**Hand-over after the visit to an effects studio that also lends kit to film schools**

They want a motorized camera slider with a hand-worked pan and tilt head and a hand console. They film the same move several times and lay the takes over each other. Their present sliders sag, and students trip over the camera leads.

- **Load:** 25 kg on the mounting face, centre of mass up to 100 mm above it, with the slider level or upright. The everyday camera kit weighs up to 2 kg.
- **Move:** at least 1.1 m, end to end within 12 s. Repeats within 0.1 mm. With 25 kg between end supports it may dip 1 mm.
- **Size:** at most 2.1 m long unplugged, for their van. For low shots, the mounting face is at most 110 mm above the table.
- **Mass:** 22 kg with head, console and everyday camera; the console alone 2.5 kg.
- **Supply:** their separate 48 V DC units, 400 W.
- **Safety:** pressing the stop or pulling the console lead must halt the move and hold the load without power. Letting the stop out must not restart it. The carriage leaves 25 mm for fingers at its ends (ISO 13854).
- **Fits:** cameras with 1/4-20 threads, heavier heads with 3/8-16, stands with 3/8-16 screws. Their radio shutter release takes a 2.5 mm jack lead.
- **Use:** studio and dry outdoor sets, 0 to 40 °C, dust, sound being recorded nearby, thin gloves. No cable to the moving camera. Their own staff service it with hand tools.

We expect 40 a year. It is a premium product: steadiness counts before price, but tooling must suit that number.

We are a small machine builder with mills, lathes, saws, printers and an assembly bench. Nearby firms offer castings, mouldings, sheet work, extruded stock, gears, springs, circuit boards, coatings and standard drive parts.

---

**What the moves demand**

1. **Upright running sets the drive.** The 25 kg and the carriage weigh about 270 N. With the centre of mass 154 mm from the screw axis, 245 N gives 38 Nm. Over the 97.5 mm between the top slides' centres that is a couple of about 387 N. On 45° flanks each force becomes 547 N, so at a friction coefficient of 0.25 the slides drag with 2 × 547 × 0.25 = 274 N. I allow 350 N with preload, and 35 N for a gentle ramp. The drive must push 655 N.

2. **Level running sets the rail.** Sag counts with the load in the middle of a span of about 1,570 mm.

**A drive that repeats and lifts**

3. **A ball screw, 16 mm with 10 mm lead.** It needs 655 × 0.010 / (2π × 0.9) = 1.16 Nm. A belt on a 32 mm pulley would need 10.5 Nm, hence a reducer and its backlash. A sliding screw at 40% efficiency would need 2.6 Nm, twice the motor. The ball nut is preloaded.

4. **A 200 W servo, coupled directly.** Its 1.27 Nm gives about 710 N and its 2.5 Nm peak about 1,400 N. The backlash-free coupling carries 7.5 Nm. The encoder has 4,096 lines, one per 0.0024 mm of travel.

5. **1,300 mm of travel at 140 mm/s.** This is 840 rpm. I estimate the whirling limit at 980 rpm for the free span of 1.4 m. With 1,500 mm of travel it would fall to about 750 rpm, just what a 12 s pass needs, with nothing left for ramps.

6. **One fixed end, one floating.** A matched pair of 7001 bearings holds the screw at the motor end. Aluminium outgrows steel by 11 × 10⁻⁶ × 1,540 × 40 = 0.7 mm over the temperature range, so the idle bearing slides in its block, with 2 mm of room inward and 8 mm outward.

**A low, stiff rail with the screw inside**

7. **A 60 mm square aluminium rail around the screw.** Less bore, slot and grooves, its second moment is about 600,000 mm⁴. Sag is 270 × 1,570³ / (48 × 70,000 × 600,000) = 0.52 mm. A similar 40 mm section has a fifth of the stiffness, sags 2.6 mm and can't hold the nut's 48 mm flange. A screw under the rail would need the flange's 40 mm where only 24 mm is free, and raise the mounting face from 108 to at least 124 mm.

8. **Acetal prisms in V-grooves.** Four short slides ride on top and two long ones in the flanks. The flank slides sit 0.3 mm high and bear only on the upper groove flanks, so their gib screws also draw the top slides down. Two 15 mm steel rails at about 1.45 kg/m would add 4.5 kg at this length and break the mass limit, and their rolling balls are noisier.

9. **A 7 mm slot under a 14 mm steel strip.** A 6 mm web joins nut and carriage. Magnetic strips hold the cover down; it rises over the web's saddle, and a deflector at each carriage end lays it back. Felt wipes the four guide grooves in both directions.

10. **The nut follows the screw, not the rail.** A laminated 1 mm shim sets its height, and ±0.5 mm of side float its line. Two dowels in cross slots still take the thrust.

**Ends, fingers and a falling load**

11. **120 mm from mid-carriage to block at each end of travel.** This is 74 mm of half carriage, 7.4 mm of end plate and screw head, 8 mm of overrun, 4 mm of buffer squeeze and 26.6 mm of finger room. Limit switches trip 2 mm past the travel. Stopping at 2 m/s² takes 0.14² / 4 = 4.9 mm of the remaining 6.

12. **A spring brake on the motor.** Its 2 Nm holds 2 × 2π / 0.010 = 1,257 N, over four times the weight. Both stop contacts come through the console lead. Each holds one force-guided relay, and each relay one safe-torque-off input. Either relay dropping also closes the brake. A separate reset rearms the relays.

**What the operator touches**

13. **A bought fluid head on a 3/8-16 stud.** It serves the everyday camera. For heavy loads it comes off the adapter plate, whose lock screws are reached from below once the plate is off the carriage.

14. **A tray-shaped console.** A 7-inch resistive panel works with gloves; joystick and latching stop sit beside it. The shutter leaves by a 2.5 mm jack, and a radio receiver on the camera spares the trailing lead.

**Making 40 a year**

- Rail, end blocks, carriage, motor case and console body: 6063 sections bought by the metre, then sawn or milled. The rail is extruded closed and its slot routed: a die tongue would have to hold about 1,900 mm² of bore on a 7 mm neck.
- Nut carrier, plates, cross feet and coupling housing: milled 6061. Stop tubes, hub ring, bearing retainer and spacer: turned.
- Slides, deflectors and end plates: milled acetal. The bearing cap is turned acetal.
- Deck, console face, shim, gibs, tabs and felts: laser-cut flat, without bends.
- Console caps: printed PA12, since a mould wouldn't pay.
- Bought: screw and nut, bearings, coupling, keys, motor with brake and encoder, servo drive, switches, cover strip, head, touch panel, joystick, stop, connectors and fasteners. Both circuit boards are made to order.

**Cables**

- Motor, encoder and brake leads rise through a window in the deck to drive and safety board.
- Limit-switch leads lie in the rail's underside grooves.
- Loops let the rear plate come away before it is unplugged.
- Each console-board socket has its own pin count, so leads can't be swapped.

**Assembly and service**

1. Fit magnetic strips and limit switches, then slide in screw, nut and carrier.
2. Fit the drive block, thrust bearings, retainer, locknut and motor plate.
3. Fit the idle block finger-tight, with bearing, circlip and cap.
4. Lay strip and shim, lower the carriage, and push in slides, gibs and deflectors.
5. Draw the strip flat, clamp it, and set the gibs.
6. At the drive end, peel the shim to suit and tighten the carrier. At the idle end, let the screw centre the block and tighten that.
7. Lock the head on its plate from below and slide the plate into the T-slots. Pan the head aside and pin the plate to the carriage with its fifth screw. Close the carriage ends.
8. Fit the screw's key, coupling, housing, motor with its ring and key, tie bars, deck and electronics, then case, rear plate and cross feet.
9. Slide the wired face into the console, plug it in through the open end, and fit the caps.
10. Test brake and stop at full load.

For service, the nut is greased through a port under the rail with the carriage at home. The shim is peeled again as slides wear.

**Check against the brief**

Not yet in the model is the pressure-sensitive edge named below. It guards against injury, so the model can't be released without it.

- **25 kg, level and upright:** level, the drive force is met: 270 × 1.41 × 0.25 + 76 for preload + 35 = 206 N against 710 N. Upright it isn't shown: 655 N leaves 8% on an assumed friction coefficient, without the drag of felts and bearings or the friction's own couple about the screw. The drag is to be measured; if the need passes 710 N, a stronger motor or slides with less friction must go in.
- **Travel and time:** met, 1,300 mm against 1,100 mm, in about 9.6 s against 12 s, with 0.5 m/s² ramps. The whirling limit is an estimate, to be tested.
- **Repeat within 0.1 mm:** to be tested.
- **Dip:** met by calculation, 0.52 mm of the 1 mm allowed, with a centred load. The slot leaves the rail soft in twist, so for off-centre loads the twist must be worked out before release, and they need a test.
- **Length and height:** met, 1,878 mm over cap and power inlet (limit 2,100 mm); 108 mm to the mounting face on the cross feet (limit 110 mm).
- **Mass:** to be weighed with the pressure-sensitive edge. Without it I estimate 19.6 to 20.6 kg, 0.6 kg of it in the cross feet and 1.25 kg in the camera kit as drawn. A kit of 2 kg adds 0.75 kg, which leaves the edge only 22 − 20.6 − 0.75 = 0.65 kg at worst; a heavier one could break the limit. The console is met by estimate, 2 kg against 2.5 kg.
- **48 V, 400 W:** peak shaft power is 2.5 × 88 = 220 W; input is to be tested.
- **Stop, hold and no restart:** provided, to be tested. The brake acts through the coupling, which is therefore in the load path. A loosened clamp hub would drop an upright load, so both hubs are also keyed to their shafts. Their jaws mesh by 10 mm, and the motor hub could slide back 16 mm; a ring on the motor shaft leaves it 1 mm. The screw's shoulder leaves the other hub 3 mm.
- **Finger room:** met at the screw heads, 26.6 mm. Between the corners of adapter plate and drive block it is √(28² + 10²) = 29.7 mm, as a screw pins the plate to the carriage. Set 5 mm nearer the drive end it would be 25.1 mm, and a slip in the slots could take it below 25 mm. Between the motor case and a load that overhangs toward it, the need is missed: the pressure-sensitive edge has still to be worked out.
- **Threads and shutter jack:** met.
- **Everyday camera:** I expect the head to bear about 6 kg; its rating is to be confirmed. It can't carry 25 kg.
- **Dust, noise, gloves, 0 to 40 °C:** screw growth is met, 0.7 mm in 2 mm of room; the rest is to be tested.
- **No camera cable, hand-tool service:** the first is met by the radio receiver with its own cell. The second isn't shown: changing the pressed idle bearing and the bonded parts is to be tried with hand tools.
- **Price and tooling:** not costed. Whether dies for the five extruded sections suit 40 a year is to be worked out before they are ordered.

The trade-offs are plain:

- Upright at full speed, friction puts 350 × 0.14 = 49 W into the slides. That rules out continuous running. The pauses that repeated takes need are still open: they must be worked out from the slides' heating before release.
- Standing on its blocks alone, 36 mm to each side, the slider with its own 15 kg would tip under 25 kg from 36 × 40 / 25 = 58 mm off centre. For the table, each block therefore has a cross foot, 18 mm high, whose rubbers reach out to 118 mm. This moves the limit to 118 × 40 / 25 = 189 mm. One screw in the block's 3/8-16 thread holds the foot, and two tongues in the block's grooves keep it from turning. Loads that hang out further, and upright use, need stands under both blocks, in the same threads.
- The motor case stands 30 mm above the mounting face, so a low load that overhangs toward it, or the everyday camera tilted down toward it, can strike it or trap a hand. A pressure-sensitive edge on the case's front must trip the stop circuit, yet let the carriage back off while it is pressed; its give must exceed the stopping distance, which is to be tested.

design.py (build123d, millimetres) builds the pieces and their assembly, and ends with product, the parts list, where each made piece names the folder of its shop programs. Its other words: bodies: what moves as one, the first standing still; joins: how the copies of a body hold; joints: a tree, each at 0 in the pose drawn; holds_by: the pair that keeps a setting, or hand, or load; stops: copies that meet at the end of a range; couples: gears, screws, belts and cables; cables: drawn only; order: each copy with the way it comes from, and how far; show: about six seconds of the product at work; bends: pressed aside as the other moves; carries: the load of its use; yearly: how many are made in a year; spec: the ratings, loads, sizes and flows of such a product; turn: leaves its place by turning; drives: what moves each axis; tools: tool points with their payload; unit: two parts of one bought reducer or screw. Part 1 of 3:

FILE: design.py
"""Motorized camera slider for 25 kg: a ball screw axis with a fluid head, and its hand console."""
import math

from build123d import *


# Sizes of the axis' pieces count from the screw's centre line: x across, y toward the motor, z up.
STUD_D, STUD_PITCH = 9.525, 1.5875  # tripod thread 3/8-16 UNC
PITCH = {3: 0.5, 4: 0.7, 5: 0.8, 6: 1.0, STUD_D: STUD_PITCH}
CLEAR = {3: 3.4, 4: 4.5, 5: 5.5, 6: 6.6}
SUNK_HEAD = {3: 6.72, 4: 8.96}  # ISO 10642
LEAD_IN = 0.5
EDGE_BREAK = 0.3  # on the cut edges that a hand meets
TRAVEL, LEAD = 1300, 10
OVERRUN = 8  # from each end of the working travel to its buffer
CARRIAGE_Y, PAN, TILT = 485, -12.5, 8

# Rail
RAIL, RAIL_L, RAIL_EDGE = 60, 1540, 1.5
GROOVE_AT, GROOVE_W, GROOVE_DEPTH = 14.5, 9, 3.9  # two 90 degree V-grooves in each face
BORE, BORE_ROOF, SLOT_W = 50, 21.5, 7
PORT_AT, PORT_THREAD = 23.5, 20  # M6 screw ports
STRIP_W, STRIP_T, STRIP_BED = 14, 0.2, 29.7
MAGNET_W, MAGNET_T = 2, 1.4
TOP = RAIL / 2
PORTS = [(sx * PORT_AT, sz * PORT_AT) for sx in (-1, 1) for sz in (-1, 1)]

# End blocks
BLOCK, BLOCK_L, RIB_GAP, RIB_DEPTH = 72, 33, 9.5, 6.5
NOTCH_R, NOTCH_L = 12, 6
PILOT_L, PILOT_PLAY, IDLE_PLAY = 2, 0.2, 0.3  # the idle block has room to centre itself on the screw
HEAD_BORE, HEAD_DEPTH = 11, 6.5  # counterbore for M6
CLAMP_W, CLAMP_L, CLAMP_T, CLAMP_SCREWS = 15.6, 23.5, 6, (6.5, 17)
CLAMP_POCKET_W, CLAMP_POCKET_L, STRIP_GRIP, CLAMP_THREAD = 16, 24, 21, 8
CAP_D, CAP_T = 54, 5
CAP_SEAT, CAP_SEAT_L, SEAL, SEAL_AT, SEAL_GROOVE = 44.7, 6, (42, 1.5), 2.7, (42.1, 2)  # O-ring squeezed 13%
PRY_W, PRY_FROM, PRY_DEPTH = 10, 24, 1.5  # a notch for a blade under the cap's rim
STAND_AT, STAND_THREAD = 14, 14  # a tripod thread under each block, for stands and upright use
BUFFER_D, BUFFER_BORE, BUFFER_L, BUFFER_GIVE = 28, 22, 12, 4  # the nut squeezes a buffer by BUFFER_GIVE at most, and then meets metal
TUBE_BORE, TUBE_SEAT, TUBE_SEAT_L, SPIGOT_D, SPIGOT_L = 18, 28.2, 5, BUFFER_BORE - 0.2, BUFFER_L - BUFFER_GIVE  # stop tubes
SHOULDER_BORE = 22
IDLE_D, IDLE_W, IDLE_SEAT_FROM, IDLE_AT = 26, 8, 9, 11  # bearing 6000, floating
THRUST_D, THRUST_W, THRUST_AT = 28, 8, 11  # a matched pair of bearings 7001, face to face, which clamping preloads
RETAINER_D, RETAINER_BORE, RETAINER_L, RETAINER_FLOOR, RETAINER_THREAD = 50, 45, 20, 5, 12
RETAINER_GAP = 0.8  # the pair of bearings may be 0.5 under size, and is still clamped
RETAINER_SCREWS = [(sx * 13, sz * 13) for sx in (-1, 1) for sz in (-1, 1)]
THRUST_END = THRUST_AT + 2 * THRUST_W
SPACER_D, SPACER_BORE, SPACER_L, SPACER_EDGE, LOCKNUT_L = 17, 12.1, 7, 0.3, 8
PAD_T = 3
CROSS_L, CROSS_W, CROSS_T, CROSS_FLOOR, CROSS_HOLE, TONGUE = 240, 30, 15, 4, 10.5, (9, 3)  # cross feet; their tongues stay clear of the switch leads in the drive block's grooves
AXIS_Z = PAD_T + CROSS_T + BLOCK / 2
RAIL_END = BLOCK_L + RAIL_L

# Ball screw 1610 and its flanged nut
SCREW_D, NUT_D, NUT_L, NUT_FLANGE, NUT_FLANGE_T, NUT_FLATS, NUT_CIRCLE, NUT_THREAD = 16, 28, 57, 48, 10, 40, 38, 12
NUT_SCREWS = [(NUT_CIRCLE / 2 * math.cos(math.radians(a)), NUT_CIRCLE / 2 * math.sin(math.radians(a))) for a in (-45, 0, 45, 135, 180, 225)]
CARRIER_L, WEB_W, YOKE_W, YOKE_LOW, YOKE_TOP, SADDLE_W, SADDLE = NUT_L - NUT_FLANGE_T, 6, 38, 30.7, 39, 15, 34
SADDLE_R, YOKE_BACK = 1, 1.5  # the saddle's ends are rounded for the cover strip, and the yoke's cheeks stand back for the cutter
YOKE_AT, YOKE_SCREWS_AT, DOWEL_D, DOWEL_L = 13.5, 17, 4, 10
DOWEL_DRILL, DOWEL_SEAT, DOWEL_DEPTH = 3.8, 3.97, 5  # blind, so that no dowel can drop onto the rail
SHIM_T, NUT_FLOAT = 1, 0.5  # the nut is brought into line with the screw: in height by a peeled shim, and by NUT_FLOAT to each side
YOKE_HOLE, YOKE_RECESS, DOWEL_SLOT, DOWEL_LEAD_IN = 5 + 2 * NUT_FLOAT, (11, 3), DOWEL_D + 0.03, 0.3
YOKE_SCREWS = [(sx * YOKE_AT, sy * YOKE_SCREWS_AT) for sx in (-1, 1) for sy in (-1, 1)]
DOWELS = [(-YOKE_AT, 0), (YOKE_AT, 0)]
MAGNETS_AT, MAGNET_SEAT, MAGNET_L = 9, 6.1, 3
NIPPLE_THREAD, GREASE_WAY, GREASE_PORT = 6, 2.5, 10  # the nut is greased through a port under the rail

# Carriage
CARRIAGE_W, CARRIAGE_L, CARRIAGE_TOP, LEG_END, CARRIAGE_IN, CARRIAGE_EDGE = 100, 148, 46, 2, 31, 3
TEE_AT, TEE_W, TEE_ROOM, TEE_LIP, TEE_DEPTH = 37, 8, 13, 2.5, 7
FLANK_LINE = 0.3  # the centre line that the profile has for its gib screws
CHANNEL_TOP, POCKET_TOP, YOKE_POCKET, POCKET_R = 37, YOKE_TOP + SHIM_T, (41, 55), 4.5
SEAT_W, SLIDE_W, SLIDE_BACK, SIDE_BACK, SLIDE_TIP = 11, 10.9, 34.5, 33.3, 26.7
SIDE_RISE = 0.3  # a side slide bears only on its groove's upper flank, so that its gib draws the top slides down into theirs
SIDE_Z = GROOVE_AT + SIDE_RISE
SIDE_SEAT_Z = SIDE_Z + (SEAT_W - SLIDE_W) / 2
TOP_SLIDE_L, SIDE_SLIDE_L = (CARRIAGE_L - CARRIER_L) / 2 - 0.2, CARRIAGE_L - 0.2
GIB_T, GIB_SEAT, GIB_SCREWS_AT, GIB_SCREW_L = 4, 37.7, 49, 12
DEFLECTOR_L, DEFLECTOR_LOW, DEFLECTOR_NOSE = 12, TOP + 0.4, 2  # its sole clears rail and strip, so no load reaches it; the magnets draw the strip down the rest of the way
END_T, END_GAP, END_SCREW, TAB_SCREW = 4, 0.5, (24, 37.5), (40, 16.5)
LIP_W, LIP_H, LIP_L, LIP_PLAY = 12, 1.6, END_T + 1, 0.7  # the deflector's lip, which looks out under the end plate
FELT_T, FELT_BACK, FELT_POCKET, FELT_PRESS = 3, 33, 2.5, 0.2  # groove wipers
WIPER_H, WIPER_BACK, SLEEVE_D, SLEEVE_L = 9, 36, 9, END_T + 0.1
TAB_IN, TAB_OUT, TAB_LOW, TAB_TOP, TAB_T = 32, 45.5, 2.5, 20.5, 1
PLATE_W, PLATE_L, PLATE_T, PLATE_SHIFT, PLATE_SCREWS_AT, PLATE_RECESS = 100, 126, 8, 17, 43, (14, 4)
PLATE_SCREWS = [(sx * TEE_AT, sy * PLATE_SCREWS_AT) for sx in (-1, 1) for sy in (-1, 1)]
PLATE_PIN, PLATE_PIN_THREAD = (-24, -54), 8  # a screw into the carriage itself, so that the plate can't be set nearer the drive block
STUD_L, STUD_HEAD, STUD_RECESS = 12.8, 17, (18, 2.2)  # the stud stands 7 proud
CAMERA_THREAD, CAMERA_PITCH = 6.35, 1.27  # camera thread 1/4-20 UNC
HEAD_LOCK_AT, HEAD_LOCK_L = 22, 6  # three set screws under the head keep it from unscrewing, as on a tripod
HEAD_LOCKS = [(HEAD_LOCK_AT * math.cos(math.radians(a)), HEAD_LOCK_AT * math.sin(math.radians(a))) for a in (90, 210, 330)]
HOME = BLOCK_L + (RAIL_L - TRAVEL) / 2  # the idle end of the working travel
IDLE_STOP, DRIVE_STOP = HOME - OVERRUN, HOME + TRAVEL + OVERRUN  # with the nut on metal, 26.6 stay between screw heads and block: ISO 13854 asks 25 for a finger
IDLE_TUBE_L = IDLE_STOP - CARRIER_L / 2 - BUFFER_GIVE - (BLOCK_L + PILOT_L - TUBE_SEAT_L)
DRIVE_TUBE_L = IDLE_TUBE_L - NUT_FLANGE_T
GREASE_Y = HOME + (CARRIER_L + NUT_FLANGE_T) / 2  # under the nipple when the carriage is at home
SWITCH_BEYOND, SWITCH_SLOT, SWITCH_LOW, SWITCH_SEAT, SWITCH_HOLE = 14, 8, -32, 1.7, 12  # they sense the magnets 12 before their middle, and are set in their slots to trip 2 past the working travel
SWITCHES_Y = (HOME - SWITCH_BEYOND, HOME + TRAVEL + SWITCH_BEYOND)
TAPE_W, TAPE_T, TAPE_FROM, TAPE_TO = 15, 0.15, SWITCHES_Y[0] + 16, RAIL_END - 45  # keeps the long switch lead in its groove

CASE, CASE_WALL, CASE_PLAY, CASE_STEP = 120, 2, 0.4, 2
CASE_Z = CASE / 2 - BLOCK / 2
CASE_NIP = 0.5  # the tie bars end this far short of the rear plate, so that their screws clamp the case
FOOT_W, FOOT_L, FOOT_AT = 30, 10, 103  # rubbers under the ends of the cross feet
MOTOR_PLATE_T, REAR_PLATE_T = 12, 6
TIE, TIE_L, TIE_AT, TIE_HIGH, TIE_LOW, TIE_HOLES_AT = 12, 236, 46, 30, -26, 66
TIES = [(sx * TIE_AT, z) for sx in (-1, 1) for z in (TIE_HIGH, TIE_LOW)]
LEAD_HOLE, LEAD_HOLE_EDGE, LEAD_HOLE_Z = 3, 0.3, -31.1
HOUSING_L, EAR_T, EAR_OUT, EAR_H, WINDOW, WINDOW_Y = 56, 9, 44, 28, (30, 32), 28
EAR_SCREWS = [(sx * 37, sz * 8) for sx in (-1, 1) for sz in (-1, 1)]
MOTOR, MOTOR_L, MOTOR_FLANGE_T, MOTOR_SHAFT, MOTOR_CIRCLE, BRAKE_L, ENCODER_L, GLAND_Y = 60, 100, 7, 14, 70, 30, 20, 66  # 60 mm servo flange
MOTOR_SCREWS = [(sx * MOTOR_CIRCLE / 8 ** 0.5, sz * MOTOR_CIRCLE / 8 ** 0.5) for sx in (-1, 1) for sz in (-1, 1)]
HUB_D, HUB_L, JAW_GAP, HUB_SCREW = 30, 11, 13, (11, 5)  # jaw coupling size 14
KEY_AT, KEYS = 5, {10: (3, 8, 1.8, 1.4), MOTOR_SHAFT: (5, 10, 3, 2.3)}  # DIN 6885 A, by shaft: size, length, depth in the shaft and in the hub
HUB_RING_D, HUB_RING_L, HUB_RING_PLAY = 20, 15, 0.5  # keeps the motor hub in mesh
DECK_W, DECK_T, DECK_FROM, DECK_TO, DECK_HOLE, DECK_HOLE_Y = 104, 4, -92, 92, (80, 26), 4  # from the tie bars' middle
DRIVE_SIZE, DRIVE_Y, DRIVE_SCREWS = (78, 60, 26), -52, [(sx * 12, sy * 34) for sx in (-1, 1) for sy in (-1, 1)]
PCB_T, STANDOFF_D = 1.6, 4.2
SAFETY_SIZE, SAFETY_Y, SAFETY_LIFT = (96, 64), 56, 10
SAFETY_HOLES = [(sx * 43, sy * 27) for sx in (-1, 1) for sy in (-1, 1)]
SAFETY_PLUGS = {"supply": (-12, 22), "drive power": (-12, -22), "console": (20, 26), "brake": (-31, -26), "drive signals": (20, -26)}
INLET_AT, INLET_THREAD, INLET_PITCH, INLET_HOLE, SOCKET_AT = (40, 2), 16, 1.5, 16.5, (-16, 70)
SOCKET_HOLE, SOCKET_SCREWS_AT, SOCKET_SIZE = (16, 13), 13.5, (36, 22, 14)  # RJ45 panel socket
SOCKET_WALL, SOCKET_POCKET = 2.5, (39, 17)  # a thin wall leaves the plug's latch in reach
VENTS, VENT = [(x, 0) for x in range(-24, 25, 12)], (6, 40)
MOTOR_PLATE_Y = RAIL_END + BLOCK_L
HOUSING_Y = MOTOR_PLATE_Y + MOTOR_PLATE_T
MOTOR_Y = HOUSING_Y + HOUSING_L
COUPLING_Y = HOUSING_Y + 2
TIE_Y = HOUSING_Y + TIE_L / 2
REAR_Y = HOUSING_Y + TIE_L + CASE_NIP
DECK_Z = TIE_HIGH + TIE / 2

# Fluid head and camera; tilting parts count from the tilt axis
HEAD_D, TILT_AXIS, CHEEK_IN, CHEEK_OUT, ROSETTE = 76, (4, 47), 39, 51, (-57, 20)
CAMERA_FLOOR, LENS_Z, MOUNT_X, SHOE_Z = 58, 100, 31, 165

# Console: x along it, y away from the operator, z out of its face
CONSOLE_AT, CONSOLE_TURN, CONSOLE_TIP = (-324, 455, 101), 47.5, 36.5
CONSOLE_L, CONSOLE_W = 319, 200
CONSOLE_H, CONSOLE_WALL, CONSOLE_FLOOR = 58, 2.5, 160
FACE_W, FACE_T, FACE_SHOWN, FACE_PLAY, LIP_TOP, BEVEL_LOW, FLANK_LOW = 160, 2.5, 154, 0.5, 2.2, -4, -28
SCREW_PORTS, PORT_MOUTH = ((86, -5, -90), (76, -52.5, 120)), 70  # y, z and the way in which each is open
CAP_PORTS = [(sy * y, z) for sy in (-1, 1) for y, z, _ in SCREW_PORTS]
FOAM_L, FOAM_W, FOAM_T, FOAM_SEAT = 148, 4, 3, 1.8  # a strip in each cap grips the end of the face, squeezed 32%
CAP_LAP, CAP_FLANGE, CAP_END, CAP_CROWN, CAP_GRIP_LOW = 2, 7, 16, 23, -14
PANEL_X, PANEL, PANEL_CUT, PANEL_DEPTH, SCREEN, SCREEN_Y = -52.5, (200, 146), (192, 138), 33, (165, 105), 2
PANEL_CLAMPS = [(sx * 100, sy * 45) for sx in (-1, 1) for sy in (-1, 1)]
CONTROLS_X, STOP_Y, STOP_D, STOP_HOLE, STOP_STROKE = 103.5, 42, 29, 22.3, 4
STICK_Y, STICK_FLANGE, STICK_HOLE, STICK_SWING = -21, 56, 39, 18
STICK_SCREWS = [(sx * 18, sy * 18) for sx in (-1, 1) for sy in (-1, 1)]
PORT_X, PORT_Z = -109.5, -17.5
JACK_X, JACK_THREAD, JACK_PITCH, JACK_HOLE = 125, 6, 0.5, 6.2
BOARD_SIZE, BOARD_X, BOARD_LIFT = (90, 70), 100, 8
BOARD_HOLES = [(sx * 40, sy * 30) for sx in (-1, 1) for sy in (-1, 1)]
BOARD_PLUGS = {"line": (-20, 25), "panel": (24, -29), "joystick": (39, -12), "stop": (39, 12.5), "shutter": (25, 29)}
STOP_PINS = (-5, -2.5, 2.5, 5)  # the stop's five-way JST XH socket, whose middle pin is open
STOP_THREAD, STOP_TERMINAL_Z, STOP_TERMINAL_PITCH = 22, -19, 4
LEAD_Y, LEAD_LIFT, CLIPS_X = 62, 3.5, (45, -25)  # the line's lead lies clipped to the floor, under all that hangs from the face

X, Y, Z = Vector(1, 0, 0), Vector(0, 1, 0), Vector(0, 0, 1)
DOWN_FROM = (Align.CENTER, Align.CENTER, Align.MAX)
UP_FROM = (Align.CENTER, Align.CENTER, Align.MIN)


# ---------------------------------------------------------------- features
def fillet_points(before, corner, after, radius):
    """Start, middle and end of the arc that rounds a corner."""
    u, v = (before - corner).normalized(), (after - corner).normalized()
    half = math.acos(max(-1, min(1, u.dot(v)))) / 2
    run = radius / math.tan(half)
    return corner + u * run, corner + (u + v).normalized() * (radius / math.sin(half) - radius), corner + v * run


def outline(corners):
    """A face from corners (u, v) or (u, v, radius)."""
    spots = [Vector(c[0], c[1]) for c in corners]
    arcs = [fillet_points(spots[k - 1], p, spots[(k + 1) % len(spots)], c[2]) if len(c) > 2 and c[2] else (p,) for k, (p, c) in enumerate(zip(spots, corners))]
    edges = []
    for arc, following in zip(arcs, arcs[1:] + arcs[:1]):
        if len(arc) > 1:
            edges.append(Edge.make_three_point_arc(*arc))
        if (following[0] - arc[-1]).length > 1e-5:
            edges.append(Edge.make_line(arc[-1], following[0]))
    face = Face(Wire(edges))
    return face if face.normal_at().Z > 0 else -face


def both_sides(half):
    return [*half, *[(-c[0], *c[1:]) for c in reversed(half)]]


def four_sides(side):
    """One side's corners, turned to all four sides."""
    return [(u * c - v * s, u * s + v * c, *r) for c, s in ((1, 0), (0, 1), (-1, 0), (0, -1)) for u, v, *r in side]


def across(y):
    """The sketch plane across the rail: u is x, v is z, and it faces the idle end."""
    return Plane.XZ.offset(-y)


def mouths(points, out):
    """Places for holes or bosses that open toward out."""
    return Locations(*[Plane(origin=p, z_dir=out).location for p in points])


def on_face(spots, y):
    return [(x, y, z) for x, z in spots]


def on_top(spots, z):
    return [(x, y, z) for x, y in spots]


def bore(d, depth, lead_in=0.0):
    Cylinder(d / 2, depth, align=DOWN_FROM, mode=Mode.SUBTRACT)
    if lead_in:
        Cone(d / 2, d / 2 + lead_in, lead_in, align=DOWN_FROM, mode=Mode.SUBTRACT)


def drill_depth(size, thread):
    return thread + 2 * PITCH[size]


def tapped(size, thread):
    bore(size, thread)
    bore(size - PITCH[size], drill_depth(size, thread))


def countersunk(size, depth):
    bore(CLEAR[size], depth, (SUNK_HEAD[size] - CLEAR[size]) / 2)


def turned(corners, axis=Axis.Y):
    """A body of revolution from corners (radius, place along the axis)."""
    plane = Plane.XY if axis == Axis.Y else Plane.XZ if axis == Axis.Z else Plane.YX
    with BuildPart() as body:
        with BuildSketch(plane):
            add(outline(corners))
        revolve(axis=axis)
    return body.part


def ring(inner, outer, start, end, edge=0.0):
    a, b = inner / 2, outer / 2
    if not edge:
        return turned([(a, start), (b, start), (b, end), (a, end)])
    return turned([(a + edge, start), (b - edge, start), (b, start + edge), (b, end - edge), (b - edge, end), (a + edge, end), (a, end - edge), (a, start + edge)])


# ---------------------------------------------------------------- rail
def bore_section(play=0.0):
    with BuildSketch() as section:
        Circle(BORE / 2 - play)
        with Locations((0, BORE_ROOF - play)):
            Rectangle(BORE, BORE, align=(Align.CENTER, Align.MIN), mode=Mode.SUBTRACT)
        fillet(section.vertices().group_by(Axis.Y)[-1], 3)
    return section.sketch


def rail_section():
    """The profile as extruded: its slot is still shut."""
    mouth, floor = GROOVE_W / 2, GROOVE_W / 2 - GROOVE_DEPTH
    groove = [(GROOVE_AT + mouth, TOP, 0.5), (GROOVE_AT + floor, TOP - GROOVE_DEPTH, 0.5), (GROOVE_AT - floor, TOP - GROOVE_DEPTH, 0.5), (GROOVE_AT - mouth, TOP, 0.5)]
    with BuildSketch() as section:
        add(outline(four_sides([(TOP, TOP, RAIL_EDGE), *both_sides(groove)])))
        bed, low = STRIP_W / 2 + 0.2, STRIP_BED - MAGNET_T - 0.1
        add(outline(both_sides([(bed, TOP + 1), (bed, low, 0.1), (bed - MAGNET_W - 0.2, low, 0.1), (bed - MAGNET_W - 0.2, STRIP_BED)])), mode=Mode.SUBTRACT)
        add(bore_section(), mode=Mode.SUBTRACT)
        with Locations(*PORTS):
            Circle((6 - PITCH[6]) / 2, mode=Mode.SUBTRACT)
    return section.sketch


def make_rail():
    with BuildPart() as rail:
        with BuildSketch(across(0)):
            add(rail_section())
        extrude(amount=-RAIL_L)
        with Locations((0, RAIL_L / 2, TOP)):
            Box(SLOT_W, RAIL_L, TOP / 2, align=DOWN_FROM, mode=Mode.SUBTRACT)
        for y, out in ((0, -Y), (RAIL_L, Y)):
            with mouths(on_face(PORTS, y), out):
                bore(6, PORT_THREAD)
        with mouths(switch_screws(), -Z):  # for the limit switches
            bore(3, SWITCH_HOLE)
        with mouths([(0, GREASE_Y - BLOCK_L, -TOP)], -Z):
            bore(GREASE_PORT, TOP / 2)
    return rail.part


def make_grease_plug():
    """Shuts the grease port. z = 0 is the rail's underside."""
    r = GREASE_PORT / 2 + 0.15
    return turned([(0, -1.5), (6.5, -1.5, 0.5), (6.5, 0), (r, 0), (r, 3.5), (r - 0.6, 4.5), (3, 4.5), (3, 0.5), (0, 0.5)], Axis.Z)


def switch_screws():
    return [(side * GROOVE_AT, y - BLOCK_L, -TOP) for side, y in zip((-1, 1), SWITCHES_Y)]


def make_magnetic_strip():
    with BuildPart() as strip:
        Box(MAGNET_W, RAIL_L - 1, MAGNET_T, align=UP_FROM)
    return strip.part


def make_cover_strip():
    """Flat spring band, drawn with the wave that the carriage lifts in it."""
    start, end, middle = BLOCK_L - STRIP_GRIP, RAIL_END + STRIP_GRIP, CARRIAGE_Y
    foot, crest, rise = CARRIAGE_L / 2 - DEFLECTOR_L, CARRIER_L / 2, SADDLE - STRIP_BED
    def edge(z):
        with BuildLine() as line:
            Line((start, z), (middle - foot, z))
            Line((middle - crest, z + rise), (middle + crest, z + rise))
            Line((middle + foot, z), (end, z))
            for side in (-1, 1):
                turn = (middle + side * (foot + crest) / 2, z + rise / 2)
                TangentArc((middle + side * foot, z), turn, tangent=(-side, 0))
                TangentArc((middle + side * crest, z + rise), turn, tangent=(side, 0))
        return line.line
    with BuildPart() as strip:
        with BuildSketch(Plane.YZ):
            with BuildLine():
                add([edge(0), edge(STRIP_T)])
                for y in (start, end):
                    Line((y, 0), (y, STRIP_T))
            make_face()
        extrude(amount=STRIP_W / 2, both=True)
        with BuildSketch():  # forked ends, so that it can be drawn flat before it is clamped
            with Locations((0, start), (0, end)):
                SlotCenterToCenter(2 * (STRIP_GRIP - CLAMP_SCREWS[0] + 2), CLEAR[4], rotation=90)
        extrude(amount=STRIP_T, mode=Mode.SUBTRACT)
    return strip.part


def make_limit_switch():
    """Magnetic switch that lies in a V-groove."""
    with BuildPart() as switch:
        with BuildSketch(across(0)):
            add(outline(both_sides([(GROOVE_W / 2, 0), (GROOVE_W / 2, -TOP - SWITCH_LOW), (1, -TOP - SWITCH_LOW + GROOVE_W / 2 - 1)])))
        extrude(amount=14, both=True)
        for width, depth in ((6, SWITCH_SEAT), (CLEAR[3], 8)):
            with BuildSketch():
                SlotCenterToCenter(SWITCH_SLOT, width, rotation=90)
            extrude(amount=depth, mode=Mode.SUBTRACT)
    return switch.part


def make_lead_tape():
    with BuildPart() as tape:
        Box(TAPE_W, TAPE_TO - TAPE_FROM, TAPE_T, align=(Align.CENTER, Align.MIN, Align.MAX))
    return tape.part


def make_cross_foot():
    """Widens a block's stand on a table. z = 0 is the face under the block, whose grooves take the tongues."""
    with BuildPart() as foot:
        with BuildSketch():
            RectangleRounded(CROSS_L, CROSS_W, 3)
        extrude(amount=-CROSS_T)
        with Locations((-GROOVE_AT, 0, 0), (GROOVE_AT, 0, 0)):
            Box(TONGUE[0], CROSS_W, TONGUE[1], align=UP_FROM)
        with mouths([(0, 0, -CROSS_T)], -Z):
            bore(CROSS_HOLE, CROSS_T)
            bore(STUD_RECESS[0], CROSS_T - CROSS_FLOOR)
    return foot.part


# ---------------------------------------------------------------- end blocks
def block_section():
    half = BLOCK / 2
    gap = [(GROOVE_AT + RIB_GAP / 2, half, 1), (GROOVE_AT + RIB_GAP / 2, half - RIB_DEPTH, 1.5), (GROOVE_AT - RIB_GAP / 2, half - RIB_DEPTH, 1.5), (GROOVE_AT - RIB_GAP / 2, half, 1)]
    return outline(four_sides([(half, half, 1), *both_sides(gap)]))


def clamp_section(width, length, radius):
    return outline(both_sides([(width / 2, 0), (width / 2, length, radius)]))


def block_blank(play):
    """What both blocks share. y = 0 is the face on the rail."""
    with BuildPart() as block:
        with BuildSketch(across(0)):
            add(bore_section(play))
        extrude(amount=PILOT_L)
        chamfer(block.faces().sort_by(Axis.Y)[0].edges(), LEAD_IN)
        with BuildSketch(across(0)):
            add(block_section())
        extrude(amount=-BLOCK_L)
        with BuildSketch(across(0)):
            with GridLocations(BLOCK, BLOCK, 2, 2):
                Circle(NOTCH_R)
        extrude(amount=-NOTCH_L, mode=Mode.SUBTRACT)
        for y in (0, BLOCK_L):
            chamfer(block.faces().filter_by(Plane.XZ).sort_by_distance((0, y, TOP))[0].outer_wire().edges(), EDGE_BREAK)
        with BuildSketch(Plane.XY.offset(STRIP_BED)):
            add(clamp_section(CLAMP_POCKET_W, CLAMP_POCKET_L, 3))
        extrude(amount=BLOCK / 2, mode=Mode.SUBTRACT)
        with mouths([(0, y, STRIP_BED) for y in CLAMP_SCREWS], Z):
            tapped(4, CLAMP_THREAD)
        with mouths(on_face(PORTS, BLOCK_L), Y):
            bore(CLEAR[6], BLOCK_L)
        with mouths([(0, -PILOT_L, 0)], -Y):
            bore(SHOULDER_BORE, BLOCK_L + PILOT_L)
            bore(TUBE_SEAT, TUBE_SEAT_L, LEAD_IN)
        with mouths([(0, STAND_AT, -BLOCK / 2)], -Z):
            tapped(STUD_D, STAND_THREAD)
    return block.part


def make_idle_block():
    with BuildPart() as block:
        add(block_blank(IDLE_PLAY))
        with mouths(on_face(PORTS, BLOCK_L), Y):
            bore(HEAD_BORE, HEAD_DEPTH, EDGE_BREAK)
        with BuildSketch(across(BLOCK_L)):
            with Locations((0, -BLOCK / 2)):
                RectangleRounded(PRY_W, BLOCK - 2 * PRY_FROM, 3)
        extrude(amount=PRY_DEPTH, mode=Mode.SUBTRACT)
        with mouths([(0, BLOCK_L, 0)], Y):
            bore(CAP_SEAT, CAP_SEAT_L, LEAD_IN)
        with mouths([(0, BLOCK_L - CAP_SEAT_L, 0)], Y):
            bore(IDLE_D, BLOCK_L - CAP_SEAT_L - IDLE_SEAT_FROM, LEAD_IN)
    return block.part


def make_drive_block():
    floor = THRUST_END - RETAINER_GAP
    with BuildPart() as block:
        add(block_blank(PILOT_PLAY))
        with mouths([(0, BLOCK_L, 0)], Y):
            bore(RETAINER_D, BLOCK_L - floor, LEAD_IN)
        with mouths([(0, floor, 0)], Y):
            bore(THRUST_D, floor - THRUST_AT, LEAD_IN)
        with mouths(on_face(RETAINER_SCREWS, floor), Y):
            tapped(4, RETAINER_THREAD)
    return block.part


CAP_PLUG, CAP_PLUG_L, CAP_HOLLOW, CAP_EDGE = CAP_SEAT - 0.2, CAP_SEAT_L - 0.3, 38, 1.5


def make_bearing_cap():
    r, plug, root, near, far = CAP_D / 2, CAP_PLUG / 2, SEAL_GROOVE[0] / 2, SEAL_AT - SEAL_GROOVE[1] / 2, SEAL_AT + SEAL_GROOVE[1] / 2
    return turned([(0, -CAP_T), (r, -CAP_T, CAP_EDGE), (r, 0), (plug, 0), (plug, near), (root, near), (root, far), (plug, far), (plug, CAP_PLUG_L - LEAD_IN), (plug - LEAD_IN, CAP_PLUG_L),
                   (CAP_HOLLOW / 2, CAP_PLUG_L), (CAP_HOLLOW / 2, -1), (0, -1)])


def make_cap_seal():
    with BuildPart() as seal:
        Torus(sum(SEAL) / 2, SEAL[1] / 2)
    return seal.part


def make_strip_clamp():
    with BuildPart() as clamp:
        with BuildSketch():
            add(clamp_section(CLAMP_W, CLAMP_L, 3))
        extrude(amount=CLAMP_T)
        with mouths([(0, y, CLAMP_T) for y in CLAMP_SCREWS], Z):
            countersunk(4, CLAMP_T)
    return clamp.part


def stop_tube(length):
    """Carries a buffer on its spigot, whose tip is the hard stop. y = 0 is the end in the block."""
    r, hole, spigot, shoulder = BUFFER_D / 2, TUBE_BORE / 2, SPIGOT_D / 2, SPIGOT_L - length
    return turned([(hole, 0), (r - LEAD_IN, 0), (r, -LEAD_IN), (r, shoulder), (spigot, shoulder), (spigot, LEAD_IN - length), (spigot - LEAD_IN, -length), (hole, -length)])


def make_idle_stop_tube():
    return stop_tube(IDLE_TUBE_L)


def make_drive_stop_tube():
    return stop_tube(DRIVE_TUBE_L)


def make_buffer():
    return ring(BUFFER_BORE, BUFFER_D, -BUFFER_L, 0)


RETAINER_FIT = RETAINER_D - 0.04


def make_bearing_retainer():
    """Clamps the thrust bearings, and centres motor plate and coupling housing on the drive block."""
    r, hole = RETAINER_FIT / 2, SHOULDER_BORE / 2
    with BuildPart() as retainer:
        add(turned([(hole, 0), (r - LEAD_IN, 0), (r, LEAD_IN), (r, RETAINER_L - LEAD_IN), (r - LEAD_IN, RETAINER_L), (RETAINER_BORE / 2, RETAINER_L), (RETAINER_BORE / 2, RETAINER_FLOOR), (hole, RETAINER_FLOOR)]))
        with mouths(on_face(RETAINER_SCREWS, 0), -Y):
            bore(CLEAR[4], RETAINER_FLOOR)
    return retainer.part


def make_bearing_spacer():
    return ring(SPACER_BORE, SPACER_D, 0, SPACER_L, SPACER_EDGE)


def make_locknut():
    with BuildPart() as nut:
        add(ring(12, 22, 0, LOCKNUT_L, 0.5))
        with BuildSketch(across(0)):
            with PolarLocations(11, 4):
                Rectangle(4, 3)
        extrude(amount=-LOCKNUT_L, mode=Mode.SUBTRACT)
    return nut.part


def make_thrust_outer():
    """Outer ring of a 7001 with its row of balls."""
    return turned([(11, 0), (THRUST_D / 2, 0, 0.3), (THRUST_D / 2, THRUST_W, 0.3), (11, THRUST_W), (11, 6), (8.8, 6, 1), (8.8, 2, 1), (11, 2)])


def make_thrust_inner():
    return ring(12, 17.5, 0, THRUST_W)


def make_idle_outer():
    with BuildPart() as race:
        Cylinder(IDLE_D / 2, IDLE_W, align=UP_FROM)
        chamfer(race.edges().filter_by(GeomType.CIRCLE), 0.3)
        Cylinder(15.7 / 2, IDLE_W, align=UP_FROM, mode=Mode.SUBTRACT)
    return race.part


def make_idle_inner():
    with BuildPart() as race:
        Cylinder(15.1 / 2, IDLE_W, align=UP_FROM)
        Cylinder(5, IDLE_W, align=UP_FROM, mode=Mode.SUBTRACT)
    return race.part


def make_circlip():
    with BuildPart() as clip:
        add(ring(9.6, 13.4, 0, 1))
        with Locations((0, 0.5, 6)):
            Box(1.5, 1, 4, mode=Mode.SUBTRACT)
    return clip.part


# ---------------------------------------------------------------- screw drive
THRUST_Y = RAIL_END + THRUST_AT
IDLE_Y = BLOCK_L - IDLE_AT - IDLE_W
LOCK_THREAD = (2 * THRUST_W + SPACER_L - 2, 2 * THRUST_W + SPACER_L + LOCKNUT_L + 2)


def shaft_key(shaft):
    """Parallel key of a coupling hub, in the hub's place."""
    size, length, depth, _ = KEYS[shaft]
    with BuildPart() as key:
        with BuildSketch(Plane.YZ.offset(depth - shaft / 2)):
            with Locations((KEY_AT, 0)):
                SlotOverall(length, size)
        extrude(amount=-size)
    return key.part


def keyed(body, shaft, hub):
    """Cuts the key's seat into a shaft; hub is the place of its hub."""
    with BuildPart() as part:
        add(body)
        add(shaft_key(shaft).moved(hub), mode=Mode.SUBTRACT)
    return part.part


def make_ball_screw():
    """y = 0 is the thrust shoulder."""
    idle, end, r = IDLE_Y - THRUST_Y, COUPLING_Y + HUB_L - THRUST_Y, SCREW_D / 2
    return keyed(turned([(0, idle - 3.5), (4.5, idle - 3.5), (5, idle - 3), (5, idle - 1.1), (4.8, idle - 1.1), (4.8, idle), (5, idle), (5, idle + IDLE_W), (6.5, idle + IDLE_W), (6.5, idle + IDLE_W + 3),
                   (r, idle + IDLE_W + 4.5), (r, 0), (6, 0), (6, LOCK_THREAD[1] - 0.6), (5.4, LOCK_THREAD[1]), (5, LOCK_THREAD[1]), (5, end - 0.5), (4.5, end), (0, end)]), 10, Location((0, COUPLING_Y - THRUST_Y, 0)))


def nut_section():
    with BuildSketch() as section:
        Circle(NUT_FLANGE / 2)
        Rectangle(NUT_FLANGE, NUT_FLATS, mode=Mode.INTERSECT)
    return section.sketch


def make_ball_nut():
    with BuildPart() as nut:
        with BuildSketch(across(0)):
            add(nut_section())
        extrude(amount=-NUT_FLANGE_T)
        add(turned([(0, 0), (NUT_D / 2 - 0.02, 0), (NUT_D / 2 - 0.02, NUT_FLANGE_T - NUT_L + LEAD_IN), (NUT_D / 2 - LEAD_IN, NUT_FLANGE_T - NUT_L), (0, NUT_FLANGE_T - NUT_L)]))
        with mouths([(0, NUT_FLANGE_T, 0)], Y):
            bore(SCREW_D + 0.1, NUT_L)
        with mouths(on_face(NUT_SCREWS, NUT_FLANGE_T), Y):
            bore(CLEAR[5], NUT_FLANGE_T)
        with mouths([(0, NUT_FLANGE_T / 2, -NUT_FLATS / 2)], -Z):
            bore(6, NIPPLE_THREAD + 1)
            bore(GREASE_WAY, NUT_FLATS / 2)
    return nut.part


def make_grease_nipple():
    """Funnel nipple DIN 3405 A, M6. z = 0 is the face that bears on the nut."""
    with BuildPart() as nipple:
        with BuildSketch():
            RegularPolygon(3.5, 6, major_radius=False)
        extrude(amount=3)
        add(turned([(0, 0.5 - NIPPLE_THREAD), (2.4, 0.5 - NIPPLE_THREAD), (3, 1.1 - NIPPLE_THREAD), (3, 0), (0, 0)], Axis.Z))
        with mouths([(0, 0, 3)], Z):
            bore(2, NIPPLE_THREAD + 3, 1.5)
    return nipple.part


def carrier_section():
    with BuildSketch() as section:
        add(nut_section())
        add(outline(both_sides([(WEB_W / 2, 0), (WEB_W / 2, YOKE_LOW), (YOKE_W / 2, YOKE_LOW), (YOKE_W / 2, YOKE_TOP), (SADDLE_W / 2, YOKE_TOP), (SADDLE_W / 2, SADDLE)])))
    return section.sketch


def make_nut_carrier():
    """Holds the ball nut; its web rises through the slot, and the cover strip rides over its saddle."""
    with BuildPart() as carrier:
        with BuildSketch(across(0)):
            add(carrier_section())
        extrude(amount=CARRIER_L / 2, both=True)
        with BuildSketch(Plane.YZ):
            with Locations((0, YOKE_LOW)):
                Rectangle(CARRIER_L, YOKE_TOP - YOKE_LOW, align=(Align.CENTER, Align.MIN))
            end, back = CARRIER_L / 2, CARRIER_L / 2 - YOKE_BACK
            add(outline(both_sides([(end, YOKE_LOW), (end, SADDLE, SADDLE_R), (back, SADDLE), (back, YOKE_TOP)])), mode=Mode.SUBTRACT)
        extrude(amount=YOKE_W / 2, both=True, mode=Mode.SUBTRACT)
        with mouths([(0, CARRIER_L / 2, 0)], Y):
            bore(NUT_D, CARRIER_L, LEAD_IN)
        with mouths(on_face(NUT_SCREWS, CARRIER_L / 2), Y):
            tapped(5, NUT_THREAD)
        with mouths(on_top(YOKE_SCREWS, YOKE_TOP), Z):
            bore(5, YOKE_TOP - YOKE_LOW)
        with mouths(on_top(DOWELS, YOKE_TOP), Z):
            bore(DOWEL_SEAT, DOWEL_DEPTH, DOWEL_LEAD_IN)
            bore(DOWEL_DRILL, DOWEL_DEPTH + 1)
        with mouths([(side * MAGNETS_AT, 0, -NUT_FLATS / 2) for side in (-1, 1)], -Z):
            bore(MAGNET_SEAT, MAGNET_L, 0.3)
    return carrier.part


def make_shim():
    """Laminated of 0.05 leaves, which are peeled off or added until the nut runs free at the drive end, and again as the slides wear; drawn as one sheet"""
    with BuildPart() as shim:
        with BuildSketch():
            RectangleRounded(YOKE_W, CARRIER_L, 2)
            with Locations(*YOKE_SCREWS):
                Circle(CLEAR[5] / 2, mode=Mode.SUBTRACT)
            with Locations(*DOWELS):
                Circle(CLEAR[4] / 2, mode=Mode.SUBTRACT)
        extrude(amount=SHIM_T)
    return shim.part


def sectors(inner, outer, count, first, span):
    with BuildSketch() as sketch:
        for k in range(count):
            a, b = (math.radians(first + 360 / count * k + s * span / 2) for s in (-1, 1))
            add(outline([(0, 0), (2 * outer * math.cos(a), 2 * outer * math.sin(a)), (2 * outer * math.cos(b), 2 * outer * math.sin(b))]))
        Circle(outer, mode=Mode.INTERSECT)
        Circle(inner, mode=Mode.SUBTRACT)
    return sketch.sketch


def coupling_hub(shaft):
    with BuildPart() as hub:
        add(ring(shaft, HUB_D, 0, HUB_L))
        with Locations((HUB_D / 4, HUB_L / 2, 0)):
            Box(HUB_D / 2, HUB_L, 1, mode=Mode.SUBTRACT)
        size, _, _, depth = KEYS[shaft]
        with Locations((-(shaft / 2 + depth) / 2, HUB_L / 2, 0)):  # keyway
            Box(shaft / 2 + depth, HUB_L, size, mode=Mode.SUBTRACT)
        with mouths([(HUB_SCREW[0], HUB_L / 2, HUB_D / 2)], Z):
            bore(6, HUB_D / 2 - HUB_SCREW[1])
            bore(CLEAR[3], HUB_D / 2)
            bore(3, HUB_D)
        with BuildSketch(across(HUB_L)):
            add(sectors(8, HUB_D / 2, 2, 45, 45))
        extrude(amount=1.5 - JAW_GAP)
    return hub.part


def make_hub_ring():
    """Sits on the motor shaft behind the hub, so that a loosened hub can't slide out of mesh."""
    return ring(MOTOR_SHAFT, HUB_RING_D, 0, HUB_RING_L, 0.5)


def make_spider():
    with BuildPart() as spider:
        with BuildSketch(across(0)):
            add(sectors(5, HUB_D / 2, 4, 0, 45))
            Circle(7.8)
            Circle(5, mode=Mode.SUBTRACT)
        extrude(amount=JAW_GAP / 2, both=True)
    return spider.part


def make_motor_stator():
    with BuildPart() as stator:
        with BuildSketch(across(0)):
            RectangleRounded(MOTOR, MOTOR, 3)
        extrude(amount=-MOTOR_L)
        with mouths(on_face(MOTOR_SCREWS, MOTOR_L), Y):
            bore(13, MOTOR_L - MOTOR_FLANGE_T)
            bore(CLEAR[5], MOTOR_L)
        add(turned([(0, 0), (RETAINER_FIT / 2, 0), (RETAINER_FIT / 2, -2.5), (RETAINER_FIT / 2 - 0.5, -3), (0, -3)]))
        with mouths([(0, GLAND_Y, MOTOR / 2)], Z):
            Cylinder(6, 4, align=UP_FROM)
        add(turned([(0, -3), (7.53, -3), (7.53, 14), (18, 14), (18, MOTOR_L - 14), (7.53, MOTOR_L - 14), (7.53, MOTOR_L), (0, MOTOR_L)]), mode=Mode.SUBTRACT)
    return stator.part


def make_motor_rotor():
    r, end = MOTOR_SHAFT / 2, MOTOR_L + BRAKE_L + ENCODER_L - 4
    return keyed(turned([(0, -30), (r - 0.5, -30), (r, -29.5), (r, -3), (7.5, -3), (7.5, 14.05), (9, 14.05), (9, 18), (17.5, 18), (17.5, MOTOR_L - 18), (9, MOTOR_L - 18), (9, MOTOR_L - 14.05),
                   (7.5, MOTOR_L - 14.05), (7.5, MOTOR_L), (5, MOTOR_L), (5, end), (0, end)]), MOTOR_SHAFT, Pos(0, COUPLING_Y + 2 * HUB_L + JAW_GAP - MOTOR_Y, 0) * ABOUT)


def make_brake_coil():
    return turned([(8, 0), (28, 0), (28, BRAKE_L, 1), (5.5, BRAKE_L), (5.5, 12), (10, 12), (10, 8), (23, 8), (23, 4), (8, 4)])


def make_brake_disc():
    return turned([(5, 4.2), (22.5, 4.2), (22.5, 7.8), (9, 7.8), (9, 11), (5, 11)])


def make_encoder_body():
    return turned([(5.5, 0), (22, 0), (22, ENCODER_L, 2), (0, ENCODER_L), (0, ENCODER_L - 2), (19, ENCODER_L - 2), (19, 6), (5.5, 6)])


def make_encoder_disc():
    return turned([(5, 7), (17, 7), (17, 8), (8, 8), (8, 15), (5, 15)])


# ---------------------------------------------------------------- carriage
def carriage_outside(inside, corner, flank=()):
    """Right half of the carriage's outline, from its leg's foot over the T-slot."""
    side, lip, floor = CARRIAGE_W / 2, CARRIAGE_TOP - TEE_LIP, CARRIAGE_TOP - TEE_DEPTH
    tee = [(TEE_W / 2, CARRIAGE_TOP, 0.5), (TEE_W / 2, lip, 0.5), (TEE_ROOM / 2, lip, corner), (TEE_ROOM / 2, floor, corner)]
    return [(inside, LEG_END, 1), (side, LEG_END, CARRIAGE_EDGE), *flank, (side, CARRIAGE_TOP, CARRIAGE_EDGE), *[(TEE_AT + u, *rest) for u, *rest in both_sides(tee)]]


def carriage_section(stock=0.0):
    """stock: what the extrusion leaves in the slides' seats for the mill."""
    half, side = SEAT_W / 2 - stock, CARRIAGE_W / 2
    near, far, low, high = GROOVE_AT - half, GROOVE_AT + half, SIDE_SEAT_Z - half, SIDE_SEAT_Z + half
    inside = [(SADDLE_W / 2, CHANNEL_TOP, 0.5), (SADDLE_W / 2, CARRIAGE_IN, 0.4), (near, CARRIAGE_IN, 0.4), (near, SLIDE_BACK - stock), (far, SLIDE_BACK - stock), (far, CARRIAGE_IN, 0.4), (CARRIAGE_IN, CARRIAGE_IN, 1),
              (CARRIAGE_IN, high, 0.4), (GIB_SEAT - stock, high), (GIB_SEAT - stock, low), (CARRIAGE_IN, low, 0.4)]
    line = [(side, GROOVE_AT - FLANK_LINE), (side - FLANK_LINE, GROOVE_AT), (side, GROOVE_AT + FLANK_LINE)]
    return outline(both_sides(inside + carriage_outside(CARRIAGE_IN, 0.4, line)))


END_SCREWS = [(side * END_SCREW[0], END_SCREW[1]) for side in (-1, 1)]
END_THREAD, TAB_THREAD, FLANGE_SCREW_L = 14, 9, 16


def make_carriage():
    with BuildPart() as carriage:
        with BuildSketch(across(0)):
            add(carriage_section())
        extrude(amount=CARRIAGE_L / 2, both=True)
        with BuildSketch(Plane.XY.offset(POCKET_TOP)):  # pockets for the nut carrier and the deflectors
            RectangleRounded(*YOKE_POCKET, POCKET_R)
            with GridLocations(0, CARRIAGE_L, 1, 2):
                RectangleRounded(SADDLE_W, 2 * DEFLECTOR_L, POCKET_R)
        extrude(amount=CARRIAGE_IN - POCKET_TOP, mode=Mode.SUBTRACT)
        with mouths([(PLATE_PIN[0], PLATE_SHIFT + PLATE_PIN[1], CARRIAGE_TOP)], Z):
            tapped(6, PLATE_PIN_THREAD)
        with mouths(on_top(YOKE_SCREWS, CARRIAGE_TOP), Z):
            bore(YOKE_HOLE, CARRIAGE_TOP - POCKET_TOP)
            bore(*YOKE_RECESS)
        with BuildSketch(Plane.XY.offset(POCKET_TOP)):  # the dowels take the thrust in slots that run across
            with Locations(*DOWELS):
                SlotCenterToCenter(2 * NUT_FLOAT, DOWEL_SLOT)
        extrude(amount=CARRIAGE_TOP - POCKET_TOP, mode=Mode.SUBTRACT)
        with BuildSketch(Plane.XY.offset(POCKET_TOP)):
            with Locations(*DOWELS):
                SlotCenterToCenter(2 * NUT_FLOAT, DOWEL_SLOT + 2 * DOWEL_LEAD_IN)
        extrude(amount=DOWEL_LEAD_IN, taper=45, mode=Mode.SUBTRACT)
        for side in (-1, 1):
            with mouths(on_face(END_SCREWS, side * CARRIAGE_L / 2), Y * side):
                tapped(6, END_THREAD)
            with mouths([(-side * TAB_SCREW[0], side * CARRIAGE_L / 2, TAB_SCREW[1])], Y * side):
                tapped(3, TAB_THREAD)
            with mouths([(side * CARRIAGE_W / 2, y, GROOVE_AT) for y in (-GIB_SCREWS_AT, GIB_SCREWS_AT)], X * side):
                bore(5, CARRIAGE_W / 2 - GIB_SEAT)
    return carriage.part


TOP_BEVEL = TOP + (SLIDE_W - GROOVE_W) / 2 - SLIDE_TIP  # seated on both flanks of its groove
SIDE_BEVEL = TOP_BEVEL + SIDE_RISE


def prism_slide(length, back, bevel):
    """z = 0 is its back, and the V points down."""
    with BuildPart() as slide:
        Box(SLIDE_W, length, back - SLIDE_TIP, align=DOWN_FROM)
        chamfer(slide.faces().sort_by(Axis.Z)[0].edges().filter_by(Axis.Y), bevel)
    return slide.part


def make_top_slide():
    return prism_slide(TOP_SLIDE_L, SLIDE_BACK, TOP_BEVEL)


def make_side_slide():
    return prism_slide(SIDE_SLIDE_L, SIDE_BACK, SIDE_BEVEL)


def make_gib_strip():
    """Thick enough to spread each screw's push over 30 of the slide."""
    with BuildPart() as gib:
        with BuildSketch():
            RectangleRounded(SEAT_W - 0.6, SIDE_SLIDE_L - 0.2, 1)
        extrude(amount=GIB_T)
    return gib.part


def deflector_section():
    return outline(both_sides([(LIP_W / 2, -LIP_L, 1), (LIP_W / 2, 1, POCKET_R), (SADDLE_W / 2 - 0.1, 4), (SADDLE_W / 2 - 0.1, DEFLECTOR_L - 0.1, POCKET_R)]))


def make_deflector():
    """Lays the cover strip back over its bed; y = 0 is the end of the carriage."""
    with BuildPart() as deflector:
        with BuildSketch():
            add(deflector_section())
        extrude(amount=POCKET_TOP - DEFLECTOR_LOW)
        with BuildSketch(Plane.YZ):
            add(outline([(DEFLECTOR_L - 0.1 - DEFLECTOR_NOSE, 0), (DEFLECTOR_L, 0), (DEFLECTOR_L, DEFLECTOR_NOSE + 0.1)]))
            with Locations((0, LIP_H)):
                Rectangle(LIP_L, POCKET_TOP - DEFLECTOR_LOW, align=(Align.MAX, Align.MIN))
        extrude(amount=SADDLE_W, both=True, mode=Mode.SUBTRACT)
    return deflector.part


GROOVE_WIPERS = [(-GROOVE_AT, TOP, 90), (GROOVE_AT, TOP, 90), (-TOP, GROOVE_AT, 180)]  # x, z and the way out of the groove


def end_plate_section():
    """One leg is notched for the oiled wiper under the keeper tab, and the middle for the deflector's lip."""
    inside, low, high = TOP + END_GAP, GROOVE_AT - WIPER_H / 2, GROOVE_AT + WIPER_H / 2
    lip = [(LIP_W / 2 + LIP_PLAY, DEFLECTOR_LOW + LIP_H + LIP_PLAY, 1.6), (LIP_W / 2 + LIP_PLAY, inside)]
    corners = both_sides([*lip, (inside, inside, 1.6), *carriage_outside(inside, 1.6)])
    return outline([*corners[:3], (inside, high, 0.5), (WIPER_BACK, high, 1.6), (WIPER_BACK, low, 1.6), (inside, low, 0.5), *corners[3:]])


def felt_pockets():
    with BuildSketch() as pockets:
        with Locations(*[Location((x, z), turn) for x, z, turn in GROOVE_WIPERS]):
            RectangleRounded(2 * (FELT_BACK - TOP), WIPER_H, 1.6)
    return pockets.sketch


def make_end_plate():
    with BuildPart() as plate:
        with BuildSketch(across(0)):
            add(end_plate_section())
            with Locations(*END_SCREWS):
                Circle(SLEEVE_D / 2, mode=Mode.SUBTRACT)
            with Locations(TAB_SCREW):
                Circle(CLEAR[3] / 2, mode=Mode.SUBTRACT)
        extrude(amount=END_T)
        with BuildSketch(across(0)):
            add(felt_pockets())
        extrude(amount=FELT_POCKET, mode=Mode.SUBTRACT)
    return plate.part


def make_sleeve():
    """Takes an end screw's preload off the plastic."""
    return ring(CLEAR[6], SLEEVE_D + 0.08, -SLEEVE_L, 0, 0.1)


def felt_wiper(back, thickness):
    """Oiled felt that presses into a groove. x = 0 is the rail's face."""
    half, tip = WIPER_H / 2, 1 - WIPER_H / 2 - FELT_PRESS
    with BuildPart() as wiper:
        with BuildSketch():
            add(outline([(back - TOP, -half, 1.6), (back - TOP, half, 1.6), (-FELT_PRESS, half), (tip, 1), (tip, -1), (-FELT_PRESS, -half)]))
        extrude(amount=thickness)
    return wiper.part


def make_wiper():
    return felt_wiper(WIPER_BACK, END_T)


def make_groove_wiper():
    return felt_wiper(FELT_BACK, FELT_T)

def make_keeper_tab():
    """Its origin is its screw."""
    a, b, low, top = TAB_IN - TAB_SCREW[0], TAB_OUT - TAB_SCREW[0], TAB_LOW - TAB_SCREW[1], TAB_TOP - TAB_SCREW[1]
    with BuildPart() as tab:
        with BuildSketch():
            add(outline([(a, low, 1), (b, low, 1), (b, top, 4), (a, top, 3)]))
            Circle(CLEAR[3] / 2, mode=Mode.SUBTRACT)
        extrude(amount=TAB_T)
    return tab.part


def make_slot_nut():
    with BuildPart() as nut:
        with BuildSketch(across(0)):
            add(outline(both_sides([(6, -4.1, 0.8), (6, 0), (3.8, 0), (3.8, 2)])))
        extrude(amount=8, both=True)
        with mouths([(0, 0, 2)], Z):
            bore(6, 7)
    return nut.part


def make_adapter_plate():
    with BuildPart() as plate:
        with BuildSketch():
            RectangleRounded(PLATE_W, PLATE_L, 0.5)
        extrude(amount=PLATE_T)
        with mouths(on_top([*PLATE_SCREWS, PLATE_PIN], PLATE_T), Z):
            bore(CLEAR[6], PLATE_T)
            bore(*PLATE_RECESS)
        with mouths([(0, 0, 0)], -Z):
            bore(STUD_D, PLATE_T)
            bore(*STUD_RECESS)
        with mouths(on_top(HEAD_LOCKS, 0), -Z):
            bore(5, PLATE_T)
    return plate.part


def make_head_stud():
    """Flat-headed tripod screw; z = 0 is the face that bears on the plate."""
    with BuildPart() as stud:
        add(turned([(0, -2), (STUD_HEAD / 2, -2, 0.5), (STUD_HEAD / 2, 0), (STUD_D / 2, 0), (STUD_D / 2, STUD_L - 0.8), (STUD_D / 2 - 0.8, STUD_L), (0, STUD_L)], Axis.Z))
        with BuildSketch(Plane.XY.offset(-2)):
            RegularPolygon(2.5, 6, major_radius=False)
        extrude(amount=4, mode=Mode.SUBTRACT)
    return stud.part


# ---------------------------------------------------------------- motor case
def case_section(inset=0.0):
    with BuildSketch() as section:
        with Locations((0, CASE_Z)):
            RectangleRounded(CASE - 2 * inset, CASE - 2 * inset, 2)
    return section.sketch


def case_plate(thickness):
    """y = 0 is its outer face; the step that enters the case is toward +y."""
    with BuildPart() as plate:
        with BuildSketch(across(0)):
            add(case_section())
        extrude(amount=CASE_STEP - thickness)
        chamfer(plate.faces().sort_by(Axis.Y)[0].edges(), EDGE_BREAK)
        with BuildSketch(across(thickness)):
            add(case_section(CASE_WALL + CASE_PLAY))
        extrude(amount=CASE_STEP)
        chamfer(plate.faces().sort_by(Axis.Y)[-1].edges(), 0.3)
        with mouths(on_face(TIES, 0), -Y):
            bore(CLEAR[6], thickness)
    return plate.part


LEAD_HOLES = [(side * GROOVE_AT, LEAD_HOLE_Z) for side in (-1, 1)]
EAR_THREAD = 8


def make_motor_plate():
    with BuildPart() as plate:
        add(case_plate(MOTOR_PLATE_T))
        with mouths([(0, 0, 0)], -Y):
            bore(RETAINER_D, MOTOR_PLATE_T, LEAD_IN)
        with mouths(on_face(PORTS, MOTOR_PLATE_T), Y):
            bore(CLEAR[6], MOTOR_PLATE_T)
            bore(HEAD_BORE, HEAD_DEPTH)
        with mouths(on_face(EAR_SCREWS, MOTOR_PLATE_T), Y):
            tapped(5, EAR_THREAD)
        for y, out in ((0, -Y), (MOTOR_PLATE_T, Y)):
            with mouths(on_face(LEAD_HOLES, y), out):
                bore(LEAD_HOLE, MOTOR_PLATE_T, LEAD_HOLE_EDGE)
    return plate.part


def make_rear_plate():
    """. It is fitted turned about z, so its x runs the other way."""
    with BuildPart() as plate:
        add(case_plate(REAR_PLATE_T))
        with BuildSketch(across(0)):
            with Locations(*VENTS):
                SlotOverall(VENT[1], VENT[0], rotation=90)
            with Locations((-SOCKET_AT[0], SOCKET_AT[1])):
                RectangleRounded(*SOCKET_HOLE, 3)
        extrude(amount=-REAR_PLATE_T, mode=Mode.SUBTRACT)
        chamfer(plate.edges(Select.LAST).group_by(Axis.Y)[0], EDGE_BREAK)
        with BuildSketch(across(0)):
            with Locations((-INLET_AT[0], INLET_AT[1])):
                Circle(INLET_HOLE / 2)
            with Locations((-SOCKET_AT[0], SOCKET_AT[1])):
                with GridLocations(2 * SOCKET_SCREWS_AT, 0, 2, 1):
                    Circle(CLEAR[3] / 2)
        extrude(amount=-REAR_PLATE_T, mode=Mode.SUBTRACT)
        with BuildSketch(across(SOCKET_WALL)):
            with Locations((-SOCKET_AT[0], SOCKET_AT[1])):
                RectangleRounded(*SOCKET_POCKET, 3)
        extrude(amount=-REAR_PLATE_T, mode=Mode.SUBTRACT)
    return plate.part


CASE_L = TIE_L + CASE_NIP + 2 * CASE_STEP


def make_motor_case():
    with BuildPart() as case:
        with BuildSketch(across(0)):
            RectangleRounded(CASE, CASE, CASE_WALL)
            Rectangle(CASE - 2 * CASE_WALL, CASE - 2 * CASE_WALL, mode=Mode.SUBTRACT)
        extrude(amount=CASE_L / 2, both=True)
    return case.part


TIE_THREAD = 16


def make_tie_bar():
    with BuildPart() as bar:
        Box(TIE, TIE_L, TIE)
        for side in (-1, 1):
            with mouths([(0, side * TIE_L / 2, 0)], Y * side):
                tapped(6, TIE_THREAD)
            with mouths([(0, side * TIE_HOLES_AT, TIE / 2)], Z):
                bore(4, TIE)
    return bar.part


def ear_section():
    return outline(both_sides([(MOTOR / 2, -MOTOR / 2, 3), (EAR_OUT, -EAR_H / 2, 3), (EAR_OUT, EAR_H / 2, 3), (MOTOR / 2, MOTOR / 2, 3)]))


MOTOR_THREAD = 11


def make_coupling_housing():
    with BuildPart() as housing:
        with BuildSketch(across(0)):
            add(ear_section())
        extrude(amount=-EAR_T)
        with BuildSketch(across(EAR_T)):
            RectangleRounded(MOTOR, MOTOR, 3)
        extrude(amount=EAR_T - HOUSING_L)
        for y, out in ((0, -Y), (HOUSING_L, Y)):
            with mouths([(0, y, 0)], out):
                bore(RETAINER_D, HOUSING_L, LEAD_IN)
        with mouths(on_face(EAR_SCREWS, 0), -Y):
            bore(CLEAR[5], EAR_T)
        with mouths(on_face(MOTOR_SCREWS, HOUSING_L), Y):
            tapped(5, MOTOR_THREAD)
        with BuildSketch(Plane.XY):  # window for the coupling's key
            with Locations((0, WINDOW_Y)):
                RectangleRounded(*WINDOW, 5)
        extrude(amount=MOTOR / 2, mode=Mode.SUBTRACT)
    return housing.part
